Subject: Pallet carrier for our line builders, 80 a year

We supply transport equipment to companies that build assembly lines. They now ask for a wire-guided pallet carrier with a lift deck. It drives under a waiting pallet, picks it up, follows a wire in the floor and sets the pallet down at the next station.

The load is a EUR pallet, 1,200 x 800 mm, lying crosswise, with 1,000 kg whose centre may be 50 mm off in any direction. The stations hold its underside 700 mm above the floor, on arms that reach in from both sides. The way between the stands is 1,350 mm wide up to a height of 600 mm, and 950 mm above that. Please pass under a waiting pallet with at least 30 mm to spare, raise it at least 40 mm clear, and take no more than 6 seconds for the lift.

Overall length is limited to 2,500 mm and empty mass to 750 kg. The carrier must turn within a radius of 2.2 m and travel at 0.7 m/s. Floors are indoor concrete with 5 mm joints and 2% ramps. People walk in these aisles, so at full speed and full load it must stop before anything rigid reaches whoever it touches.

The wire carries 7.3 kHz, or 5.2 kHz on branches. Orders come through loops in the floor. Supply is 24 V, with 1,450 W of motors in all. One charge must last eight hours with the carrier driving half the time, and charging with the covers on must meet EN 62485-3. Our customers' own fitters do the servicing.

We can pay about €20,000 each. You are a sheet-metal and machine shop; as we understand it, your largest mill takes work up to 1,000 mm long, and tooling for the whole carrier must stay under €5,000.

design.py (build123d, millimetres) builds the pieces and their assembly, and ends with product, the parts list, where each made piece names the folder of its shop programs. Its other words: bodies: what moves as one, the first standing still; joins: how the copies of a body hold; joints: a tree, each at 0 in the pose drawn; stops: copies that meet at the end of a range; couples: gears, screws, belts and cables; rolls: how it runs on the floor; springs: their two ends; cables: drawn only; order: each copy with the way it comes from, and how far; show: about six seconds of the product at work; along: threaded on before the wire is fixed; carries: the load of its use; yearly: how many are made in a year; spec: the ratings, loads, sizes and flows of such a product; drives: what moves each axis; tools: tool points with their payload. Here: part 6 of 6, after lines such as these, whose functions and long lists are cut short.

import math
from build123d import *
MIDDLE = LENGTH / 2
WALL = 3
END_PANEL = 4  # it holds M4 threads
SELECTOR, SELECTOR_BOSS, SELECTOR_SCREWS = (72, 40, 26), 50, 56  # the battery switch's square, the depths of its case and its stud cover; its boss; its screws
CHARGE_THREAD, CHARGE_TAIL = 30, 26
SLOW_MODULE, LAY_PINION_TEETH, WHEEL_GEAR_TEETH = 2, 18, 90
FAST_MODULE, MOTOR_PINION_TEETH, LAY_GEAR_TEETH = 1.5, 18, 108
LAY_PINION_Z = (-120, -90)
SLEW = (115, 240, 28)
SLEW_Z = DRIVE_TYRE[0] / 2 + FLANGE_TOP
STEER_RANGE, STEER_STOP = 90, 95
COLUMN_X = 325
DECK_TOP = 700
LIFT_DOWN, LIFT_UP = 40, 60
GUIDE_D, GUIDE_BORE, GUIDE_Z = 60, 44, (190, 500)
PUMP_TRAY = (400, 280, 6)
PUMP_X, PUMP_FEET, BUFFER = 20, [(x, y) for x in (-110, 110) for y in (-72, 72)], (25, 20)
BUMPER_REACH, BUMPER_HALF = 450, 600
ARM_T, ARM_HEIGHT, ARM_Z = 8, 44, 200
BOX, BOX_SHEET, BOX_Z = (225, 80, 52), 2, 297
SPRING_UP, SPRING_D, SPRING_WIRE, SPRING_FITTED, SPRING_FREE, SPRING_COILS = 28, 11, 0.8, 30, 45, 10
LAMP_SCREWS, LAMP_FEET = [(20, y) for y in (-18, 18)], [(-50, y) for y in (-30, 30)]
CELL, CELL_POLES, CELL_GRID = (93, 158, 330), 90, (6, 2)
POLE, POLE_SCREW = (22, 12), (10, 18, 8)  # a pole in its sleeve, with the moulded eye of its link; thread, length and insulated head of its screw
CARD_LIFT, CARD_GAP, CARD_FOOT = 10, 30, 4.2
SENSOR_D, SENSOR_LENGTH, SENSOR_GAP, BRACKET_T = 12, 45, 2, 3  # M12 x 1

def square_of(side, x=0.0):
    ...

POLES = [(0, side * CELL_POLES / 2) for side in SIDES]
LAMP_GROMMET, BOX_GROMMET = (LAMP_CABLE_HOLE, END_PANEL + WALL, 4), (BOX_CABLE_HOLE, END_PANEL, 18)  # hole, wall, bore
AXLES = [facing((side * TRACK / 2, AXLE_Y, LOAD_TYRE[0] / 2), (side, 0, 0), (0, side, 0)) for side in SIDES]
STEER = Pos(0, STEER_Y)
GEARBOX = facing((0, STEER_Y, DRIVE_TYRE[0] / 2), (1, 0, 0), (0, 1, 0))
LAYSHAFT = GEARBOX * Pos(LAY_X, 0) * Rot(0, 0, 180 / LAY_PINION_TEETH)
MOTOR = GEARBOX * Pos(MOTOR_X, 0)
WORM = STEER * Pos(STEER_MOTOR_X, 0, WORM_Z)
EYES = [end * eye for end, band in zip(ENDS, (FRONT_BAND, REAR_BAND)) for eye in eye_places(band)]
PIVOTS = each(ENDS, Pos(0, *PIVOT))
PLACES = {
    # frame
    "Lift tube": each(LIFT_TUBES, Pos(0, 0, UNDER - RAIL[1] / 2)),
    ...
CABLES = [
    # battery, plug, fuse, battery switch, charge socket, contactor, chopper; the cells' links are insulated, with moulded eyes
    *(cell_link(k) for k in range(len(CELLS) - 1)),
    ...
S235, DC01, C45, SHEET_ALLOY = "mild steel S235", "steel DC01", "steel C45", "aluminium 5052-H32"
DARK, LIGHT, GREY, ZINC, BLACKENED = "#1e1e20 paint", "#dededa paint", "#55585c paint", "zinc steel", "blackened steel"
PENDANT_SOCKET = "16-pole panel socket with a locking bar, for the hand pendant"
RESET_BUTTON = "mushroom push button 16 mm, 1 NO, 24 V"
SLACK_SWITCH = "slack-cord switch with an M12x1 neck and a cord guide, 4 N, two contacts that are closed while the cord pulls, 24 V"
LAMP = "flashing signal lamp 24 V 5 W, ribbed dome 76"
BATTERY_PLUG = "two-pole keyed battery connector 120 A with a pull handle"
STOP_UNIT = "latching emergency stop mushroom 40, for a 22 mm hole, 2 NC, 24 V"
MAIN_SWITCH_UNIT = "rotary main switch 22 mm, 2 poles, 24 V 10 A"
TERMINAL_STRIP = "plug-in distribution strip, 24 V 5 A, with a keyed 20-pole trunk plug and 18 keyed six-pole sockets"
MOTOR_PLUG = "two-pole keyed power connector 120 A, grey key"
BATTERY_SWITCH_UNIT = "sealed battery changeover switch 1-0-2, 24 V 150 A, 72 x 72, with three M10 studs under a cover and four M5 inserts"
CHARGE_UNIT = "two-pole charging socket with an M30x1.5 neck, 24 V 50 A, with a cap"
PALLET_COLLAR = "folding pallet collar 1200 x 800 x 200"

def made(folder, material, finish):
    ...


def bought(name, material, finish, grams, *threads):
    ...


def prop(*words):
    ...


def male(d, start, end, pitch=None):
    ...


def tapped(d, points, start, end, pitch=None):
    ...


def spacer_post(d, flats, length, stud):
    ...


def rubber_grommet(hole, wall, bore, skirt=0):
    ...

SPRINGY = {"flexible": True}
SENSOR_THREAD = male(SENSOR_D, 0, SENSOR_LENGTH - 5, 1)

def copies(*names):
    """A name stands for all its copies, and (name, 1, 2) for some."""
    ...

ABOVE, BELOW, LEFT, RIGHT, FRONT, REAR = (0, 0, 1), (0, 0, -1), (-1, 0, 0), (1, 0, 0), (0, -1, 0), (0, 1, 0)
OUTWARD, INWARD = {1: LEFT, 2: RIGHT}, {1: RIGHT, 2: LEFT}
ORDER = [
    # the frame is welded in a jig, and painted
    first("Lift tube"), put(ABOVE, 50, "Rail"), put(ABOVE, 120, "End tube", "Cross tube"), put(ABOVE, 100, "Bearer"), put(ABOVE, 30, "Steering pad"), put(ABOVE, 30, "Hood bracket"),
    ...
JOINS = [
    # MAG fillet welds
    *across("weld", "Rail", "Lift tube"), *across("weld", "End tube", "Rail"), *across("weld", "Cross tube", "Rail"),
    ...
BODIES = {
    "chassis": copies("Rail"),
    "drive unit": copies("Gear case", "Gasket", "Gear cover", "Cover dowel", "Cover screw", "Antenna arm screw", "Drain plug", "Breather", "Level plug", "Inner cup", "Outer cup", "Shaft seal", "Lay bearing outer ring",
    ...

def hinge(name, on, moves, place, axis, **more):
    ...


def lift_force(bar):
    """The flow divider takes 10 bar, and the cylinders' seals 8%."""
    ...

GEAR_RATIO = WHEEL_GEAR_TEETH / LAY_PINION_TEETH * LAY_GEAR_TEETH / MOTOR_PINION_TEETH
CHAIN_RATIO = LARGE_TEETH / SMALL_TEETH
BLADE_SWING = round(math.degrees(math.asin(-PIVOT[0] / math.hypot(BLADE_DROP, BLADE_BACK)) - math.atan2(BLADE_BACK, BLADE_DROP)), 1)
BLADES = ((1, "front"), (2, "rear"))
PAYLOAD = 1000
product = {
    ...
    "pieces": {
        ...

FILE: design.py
        "Ram circlip": bought("shaft circlip DIN 471 16 x 1, groove 15.2 x 1.1", "spring steel", "blackened spring steel", 0.8) | SPRINGY,
        "Power pack": bought("hydraulic power pack 24 V 500 W, 2.4 l/min, 1.5 l tank, with starter, filter, hand pump, 4/2 solenoid valve with a hand override, and relief valves of 100 bar up and 60 bar down", "steel and aluminium", "#23456b paint", 10500),
        "Buffer": bought("rubber buffer 25 x 20, type B, M6 stud and tapped hole", "rubber NR", "black rubber", 26, male(6, 0, -PUMP_TRAY[2]), *tapped(6, [(0, 0)], BUFFER[1], BUFFER[1] - 8)),
        "Flow divider": bought("gear flow divider, four sections of 0.5 cm3 with phasing relief valves, G1/4, 200 bar", "aluminium and steel", "aluminium", 1600),
        "Pump screw": {"bought": "ISO4762 M6x12"},
        "Unit screw": {"bought": "ISO4762 M4x10"},
        "Lift bracket": made("lift_bracket", S235, ZINC),
        "Bracket screw": {"bought": "ISO4762 M6x12"},
        "Marker bracket": made("marker_bracket", S235, ZINC),
        "Marker screw": {"bought": "ISO4762 M4x8"},
        "Deck beam": made("deck_beam", S235, DARK),
        "Deck head": made("deck_head", S235, DARK),
        "Deck tie": made("deck_tie", S235, DARK),
        "Sensor tab": made("sensor_tab", S235, DARK),
        "Post socket": made("post_socket", "structural steel S355", DARK),
        "Head pad": made("head_pad", S235, DARK),
        "Post": made("post", "hardened shaft steel", "chrome"),
        "Post screw": {"bought": "ISO4762 M16x30"},
        "Post washer": made("post_washer", S235, ZINC),
        "Column cover": made("column_cover", DC01, DARK),
        "Column back": made("column_back", DC01, DARK),
        "Column screw": {"bought": "ISO7380 M8x10"},
        "Column top screw": {"bought": "ISO7380 M8x10", "finish": BLACKENED},
        "Front strip": made("front_strip", "PC", "clear"),
        "Front facing": made("front_facing", "rubber NR", "black rubber"),
        "Rear strip": made("rear_strip", "PC", "clear"),
        "Rear facing": made("rear_facing", "rubber NR", "black rubber"),
        "Front rivet": {"bought": "RIVET 5x5", "finish": "aluminium"},
        "Rear rivet": {"bought": "RIVET 5x5", "finish": "aluminium"},
        "Right arm": made("arm", S235, DARK),
        "Left arm": made("arm", S235, DARK),
        "Arm knuckle": made("arm_knuckle", S235, DARK),
        "Arm bush": bought("oil-filled sintered bronze flanged bush 8 x 12 x 12, flange 16 x 2, ISO 2795", "sintered bronze", "bronze", 6),
        "Arm stop": bought("domed rubber buffer 20 x 35, M6 stud 8 long", "rubber NR", "black rubber", 15, male(6, 0, -ARM_T)),
        "Arm bracket": made("arm_bracket", S235, DARK),
        "Arm dowel": {"bought": "ISO2338 6x16"},
        "Arm pin": made("arm_pin", C45, BLACKENED),
        "Arm circlip": bought("shaft circlip DIN 471 8 x 0.8, groove 7.6 x 0.9", "spring steel", "blackened spring steel", 0.2) | SPRINGY,
        "Clamp sleeve": bought("steel spacer sleeve 6.2 x 8 x 3", "steel", ZINC, 0.5),
        "Arm screw": {"bought": "ISO7380 M6x16", "finish": BLACKENED},
        "Band clamp": made("band_clamp", S235, DARK),
        "Clamp screw": {"bought": "ISO7380 M6x16", "finish": BLACKENED},
        "Eye nut": bought("eye nut M6", "steel", "blackened steel", 28, *tapped(6, [(0, 0)], 0, 8)),
        "Eye sleeve": bought("flanged steel spacer sleeve 6.2 x 8 x 3.5, flange 11 x 1", "steel", ZINC, 1),
        "Eye screw": {"bought": "ISO7380 M6x10", "finish": BLACKENED},
        "Cord switch": bought(SLACK_SWITCH, "zinc", LIGHT, 70, male(SENSOR_D, -END_PANEL, 8, 1)),
        "Cord plunger": bought(SLACK_SWITCH, "stainless steel", "steel", 6),
        "Cord switch nut": bought(SLACK_SWITCH, "brass", "nickel", 4, *tapped(SENSOR_D, [(0, 0)], 0, 4, 1)),
        "Switch box": made("switch_box", DC01, LIGHT),
        "Box standoff": spacer_post(4, 7, BOX[2] - BOX_SHEET, 6),
        "Box screw": {"bought": "ISO7380 M4x8"},
        "Pendant socket": bought(PENDANT_SOCKET, "aluminium", "aluminium", 130),
        "Pendant insert": bought(PENDANT_SOCKET, "PC", "black plastic", 60),
        "Socket nut": {"bought": "CLINCH M4"},
        "Socket screw": {"bought": "ISO7380 M4x8"},
        "Reset body": bought(RESET_BUTTON, "pa6", "black plastic", 10, male(16, 0, -13, 1)),
        "Reset head": bought(RESET_BUTTON, "pa6", "black plastic", 6),
        "Reset nut": bought(RESET_BUTTON, "brass", "nickel", 4, *tapped(16, [(0, 0)], 0, 4, 1)),
        "Blade bracket": made("blade_bracket", S235, ZINC),
        "Spring post": spacer_post(4, 7, SPRING_FITTED, 8),
        "Blade spring": made("blade_spring", "spring steel", "steel"),
        "Blade": made("blade", "structural steel S355", DARK),
        "Pivot pin": made("pivot_pin", "free-cutting steel 11SMnPb30", ZINC),
        "Pivot circlip": bought("shaft circlip DIN 471 6 x 0.7, groove 5.7 x 0.8", "spring steel", "blackened spring steel", 0.1) | SPRINGY,
        "Tube grommet": rubber_grommet(*BOX_GROMMET),
        "Panel grommet": rubber_grommet(*BOX_GROMMET),
        "Lamp grommet": rubber_grommet(*LAMP_GROMMET),
        "Lamp bracket": made("lamp_bracket", S235, LIGHT),

        "Lamp base": bought(LAMP, "pa6", "black plastic", 60, *tapped(4, LAMP_SCREWS, 0, 10)),
        "Lamp lens": bought(LAMP, "PC", "#d8d8d4 plastic", 45),
        "Lamp bulb": bought(LAMP, "glass", "clear", 10),
        "Lamp screw": {"bought": "ISO7380 M4x12"},
        "Lamp foot screw": {"bought": "ISO7380 M4x8"},
        "Battery tray": made("battery_tray", S235, GREY),
        "Tray side": made("tray_side", S235, GREY),
        "Cell": bought("lead-acid traction cell 5 PzB 210, 2 V 210 Ah, with sleeved M10 poles", "lead in polypropylene", "#d9d6c8 plastic", 14300,
                       *tapped(POLE_SCREW[0], POLES, CELL[2] + POLE[1], CELL[2] + POLE[1] - POLE_SCREW[1] - 3)),
        "Pole screw": bought("battery pole screw M10 x 18 with a fully insulated head", "stainless steel in polypropylene", "black plastic", 20, male(POLE_SCREW[0], 0, -POLE_SCREW[1])),
        "Drive panel": made("drive_panel", SHEET_ALLOY, "aluminium"),
        "Drive panel screw": {"bought": "ISO4762 M4x12"},
        "Chopper": bought("reversing traction chopper 24 V, 60 A rated, 150 A peak", "aluminium", "black paint", 1900),
        "Steering amplifier": bought("four-quadrant servo amplifier 24 V, 10 A rated, 20 A peak", "aluminium", "black paint", 550),
        "Driver screw": {"bought": "ISO4762 M4x12"},
        "Switch panel": made("switch_panel", S235, ZINC),
        "Switch panel screw": {"bought": "ISO4762 M4x10"},
        "Battery socket": bought(BATTERY_PLUG, "PC", "red plastic", 110),
        "Battery plug": bought(BATTERY_PLUG, "PC", "red plastic", 140),
        "Main fuse": bought("strip fuse 100 A in its covered holder, with a 5 A control fuse", "bakelite", "black plastic", 140),
        "Main contactor": bought("gas-tight DC contactor 125 A, coil 24 V 10 W, with a terminal cover", "bakelite and steel", "black plastic", 430),
        "Branch fuses": bought("covered two-way fuse holder with strip fuses of 40 A and 20 A", "bakelite", "black plastic", 120),
        "Switch gear screw": {"bought": "ISO4762 M4x8"},
        "Motor socket": bought(MOTOR_PLUG, "PC", "grey plastic", 110),
        "Motor plug": bought(MOTOR_PLUG, "PC", "grey plastic", 110),
        "Motor socket screw": {"bought": "ISO4762 M4x8"},
        "Card rack": made("card_rack", SHEET_ALLOY, "aluminium"),
        "Rack screw": {"bought": "ISO4762 M4x6"},
        "Card foot": {"bought": "STANDOFF M3x12"},
        "Card spacer": spacer_post(3, 5.5, CARD_GAP, 6),
        "Card screw": {"bought": "ISO7380 M3x6"},
        "Stop card": made("stop_card", "FR4", "green"),
        "Guidance card": made("guidance_card", "FR4", "green"),
        "Processor card": made("processor_card", "FR4", "green"),
        "Link card": made("link_card", "FR4", "green"),
        "Terminal strip": bought(TERMINAL_STRIP, "pa6", "grey plastic", 70),
        "Trunk plug": bought(TERMINAL_STRIP, "pa6", "black plastic", 6),
        "Horn": bought("disc horn 24 V 0.8 A", "steel", "black paint", 230),
        "Antenna housing": made("antenna_housing", "phenolic laminate", "brown plastic"),
        "Antenna coil": bought("ferrite pick-up coil, its core set and sealed at 10 mH within 0.5%", "copper on ferrite", "copper", 22),
        "Antenna lid": made("antenna_lid", "phenolic laminate", "brown plastic"),
        "Lid screw": {"bought": "ISO4762 M4x12"},
        "Antenna screw": {"bought": "ISO4762 M5x40"},
        "Antenna nut": {"bought": "CLINCH M5"},
        "Proximity switch": bought("inductive proximity switch M12x1, 4 mm, 24 V", "brass", "nickel", 25, SENSOR_THREAD),
        "Marker sensor": bought("magnetic proximity switch M12x1, 60 mm, 24 V", "brass", "nickel", 25, SENSOR_THREAD),
        "Pallet sensor": bought("capacitive proximity switch M12x1, 8 mm, 24 V", "brass", "nickel", 25, SENSOR_THREAD),
        "Sensor nut": bought("lock nut M12x1", "brass", "nickel", 4, *tapped(SENSOR_D, [(0, 0)], 0, 4, 1)),
        "Stop button body": bought(STOP_UNIT, "pa6", "black plastic", 14, male(22, 0, -13, 1.5)),
        "Stop button head": bought(STOP_UNIT, "pa6", "#5a0f0f plastic", 14),
        "Stop button nut": bought(STOP_UNIT, "pa6", "grey plastic", 4, *tapped(22, [(0, 0)], 0, 6, 1.5)),
        "Stop button contacts": bought(STOP_UNIT, "pa6", "grey plastic", 28),
        "Main switch body": bought(MAIN_SWITCH_UNIT, "pa6", "black plastic", 14, male(22, 0, -13, 1.5)),
        "Main switch knob": bought(MAIN_SWITCH_UNIT, "pa6", "black plastic", 18),
        "Main switch nut": bought(MAIN_SWITCH_UNIT, "pa6", "grey plastic", 4, *tapped(22, [(0, 0)], 0, 6, 1.5)),
        "Main switch contacts": bought(MAIN_SWITCH_UNIT, "pa6", "grey plastic", 40),
        "Battery switch body": bought(BATTERY_SWITCH_UNIT, "pa6 and copper", "black plastic", 240, *tapped(5, square_of(SELECTOR_SCREWS), -WALL, -WALL - 12)),
        "Battery switch knob": bought(BATTERY_SWITCH_UNIT, "pa6", "red plastic", 18),
        "Battery switch screw": {"bought": "ISO7380 M5x12"},
        "Battery switch contacts": bought(BATTERY_SWITCH_UNIT, "pa6 and copper", "grey plastic", 150),
        "Charge socket": bought(CHARGE_UNIT, "pa6 and brass", "black plastic", 70, male(CHARGE_THREAD, 0, -14, 1.5)),
        "Charge socket nut": bought(CHARGE_UNIT, "pa6", "grey plastic", 4, *tapped(CHARGE_THREAD, [(0, 0)], 0, 6, 1.5)),
        "Harness ring": bought("cable guide ring 38, with M5 insert", "pa6", "black plastic", 9, *tapped(5, [(0, 0)], 0, 8)),
        "Harness screw": {"bought": "ISO7380 M5x10"},
        "Pallet": prop("EUR pallet 1200 x 800", "pine", "#d9d2c0 paint", 22000),
        "Collar": prop(PALLET_COLLAR, "pine", "#d9d2c0 paint", 7000),
        "Collar corner": prop(PALLET_COLLAR, "steel", "blackened steel", 450),
        "Collar strap": prop(PALLET_COLLAR, "steel", "blackened steel", 280),
        "Insulator": prop("ribbed switchgear housing, as freight", "aluminium", "#8c8c8c paint", 14000),
        "Crate": prop("crate of small parts, as freight", "pine", "#d9d2c0 paint", 6000),
        "Pipe casting": prop("flanged pipe casting, as freight", "aluminium", "#a6a6a6 paint", 16000),
        "Flange stack": prop("flange rings, as freight", "aluminium", "aluminium", 9000),
    },
    "bodies": BODIES,
    "joins": JOINS,
    "joints": [
        hinge("steering", "chassis", "drive unit", STEER * Pos(0, 0, SLEW_Z + SLEW[2] / 2), ABOVE, range=[-STEER_RANGE, STEER_RANGE]),
        hinge("traction", "drive unit", "drive wheel", GEARBOX, RIGHT),
        hinge("layshaft", "drive unit", "layshaft", LAYSHAFT * Pos(0, 0, LAY_PINION_Z[1]), RIGHT),
        hinge("traction rotor", "drive unit", "traction rotor", MOTOR, RIGHT),
        hinge("steering shaft", "chassis", "steering shaft", WORM, ABOVE),
        hinge("left wheel", "chassis", "left wheel", AXLES[0], RIGHT),
        hinge("right wheel", "chassis", "right wheel", AXLES[1], RIGHT),
        {"name": "lift", "type": "slide", "on": "chassis", "moves": "deck", "at": [-COLUMN_X, MIDDLE, sum(GUIDE_Z) / 2], "axis": list(ABOVE), "range": [-LIFT_DOWN, LIFT_UP]},
        *(hinge(f"{end} blade", "chassis", f"{end} blade", PIVOTS[k - 1], INWARD[k], range=[0, BLADE_SWING], holds_by="load") for k, end in BLADES),
    ],
    "stops": [
        {"joint": "lift", "at": -LIFT_DOWN, "between": ["Post socket-1", "Guide tube-1"]},
        {"joint": "lift", "at": LIFT_UP, "between": ["Post washer-1", "Guide tube-1"]},
        *({"joint": f"{end} blade", "at": angle, "between": [f"Blade-{k}", f"{stop}-{k}"]} for k, end in BLADES for angle, stop in ((0, "Spring post"), (BLADE_SWING, "End panel"))),
    ],
    "couples": [
        {"follows": "layshaft", "drive": "traction", "ratio": -WHEEL_GEAR_TEETH / LAY_PINION_TEETH, "between": ["Layshaft-1", "Wheel gear-1"]},
        {"follows": "traction rotor", "drive": "layshaft", "ratio": -LAY_GEAR_TEETH / MOTOR_PINION_TEETH, "between": ["Motor pinion-1", "Lay gear-1"]},
        {"follows": "steering shaft", "drive": "steering", "between": ["Small sprocket-1", "Large sprocket-1"], "belt": "Chain-1"},
    ],
    "drives": [
        # motor torque x ratio x efficiency; the peak is at the driver's current limit, 80 A and 15 A
        {"joint": "traction", "by": ["Traction motor-1", "Traction rotor-1"], "rated": round(4.2 * GEAR_RATIO * 0.95), "peak": round(8.4 * GEAR_RATIO * 0.95), "speed": 1800 * 6 / GEAR_RATIO, "brake": True},
        {"joint": "steering", "by": ["Steering motor-1", "Steering shaft-1"], "rated": round(29 * CHAIN_RATIO * 0.95), "peak": round(52 * CHAIN_RATIO * 0.95), "speed": 30 * 6 / CHAIN_RATIO},
        {"joint": "lift", "by": ["Ram barrel-1", "Ram rod-1"], "rated": lift_force(80), "peak": lift_force(100), "speed": 20, "brake": True},
    ],
    "tools": [{"on": "Deck tie-1", "at": [0, MIDDLE, DECK_TOP], "payload_kg": PAYLOAD}],
    "rolls": {"along": list(FRONT), "wheels": [["traction", "Drive tyre-1"], ["left wheel", "Load tyre-1"], ["right wheel", "Load tyre-2"]], "driven_by": "traction"},
    "springs": [{"copy": f"Blade spring-{k}", "from": ["chassis", list(PLACES["Blade spring"][k - 1].position)],
                 "to": [f"{end} blade", list((PLACES["Blade spring"][k - 1] * Pos(0, 0, SPRING_FITTED)).position)]} for k, end in BLADES],
    # 24 V battery (12 cells, 210 Ah) -> plug -> 100 A fuse -> battery switch in the right wall: off, to the charge socket beside it, or
    # to the main contactor -> drive rail, 16 mm2:
    #   chopper, 60 A and 150 A peak -> motor plug -> traction motor, 40 A and 80 A peak, 16 mm2 through the steering hub
    #   20 A fuse, 2.5 mm2 -> amplifier, 10 A and 20 A peak -> steering motor, 8 A and 15 A peak, 2 x 2.5 mm2
    #   40 A fuse, 6 mm2 -> pump starter -> pump motor, 30 A
    #   all three, and the charge socket, return by the chopper's B- bar to the plug
    # 24 V control rail, 5 A fuse -> main switch -> rear strip -> stop card -> processor card -> guidance and link cards, by ribbons; the cards carry the sockets:
    #   stop card: two channels, each through a contact of both stop buttons, of the brake's release switch and of all four cord switches, and through a proximity switch at each blade.
    #     Their force-guided relays feed, in series, the contactor's coil (0.4 A), the brake (0.8 A) and the drivers' enable inputs, and only start
    #     on the release of a reset button after both have dropped. The pendant's hold-to-run button bridges the bumpers alone, to back off at creep speed.
    #   guidance card, 12 V: both antennas (5.2 or 7.3 kHz, by the branch), potentiometer and tachogenerator in; set-points to amplifier and chopper out.
    #     It holds the speed to 0.19 m/s in reverse, under the pendant and beyond 34 degrees of steering
    #   processor card, 5 V: encoder, steering and lift limits, floor markers, pallet sensor, pendants, wire signal, battery voltage and both stop channels in;
    #     pump starter, 4/2 valve, lamps and horn out, through the three strips
    #   link card, 5 V: orders from the central control and reports to it, by the link antenna and loops in the floor
    # Oil: pump -> 4/2 valve at rest -> port A -> flow divider -> each cylinder's load-holding valve -> under its piston; the rod ends drain by port B.
    #   With the valve switched, port B drives the deck down and opens the load-holding valves by their pilot pipes. Without power, the hand pump does so.
    #   The empty deck takes (130 + 5.5 x 17 - 3) / (4.5 + 0.59) = 43 bar, with 17 across the divider at the 4.1 l/min of lowering; the relief valve opens at 60.
    #   The pump runs on for 0.4 s after a limit switch, so that both columns meet their stops and stand level.
    "cables": CABLES,
    "order": ORDER,
    "show": [
        {"move": {"lift": -LIFT_DOWN}, "seconds": 0.8},
        {"move": {"lift": LIFT_UP}, "seconds": 1.4},
        {"move": {"traction": 360}, "seconds": 1.6},
        {"move": {"steering": 60}, "seconds": 0.8},
        {"move": {"steering": -60}, "seconds": 1},
        {"move": {"steering": 0}, "seconds": 0.6},
        {"move": {"traction": 0}, "seconds": 1.4},
        {"move": {"lift": 0}, "seconds": 0.8},
    ],
    "carries": [{"on": copies("Deck beam"), "newtons": 9.81 * PAYLOAD}],
    "spec": {"grams": 600000, "size": [2 * BUMPER_HALF, round(EYES[3].position.Y) + BUMPER_REACH, None], "volts": 24, "watts": 1450},
}
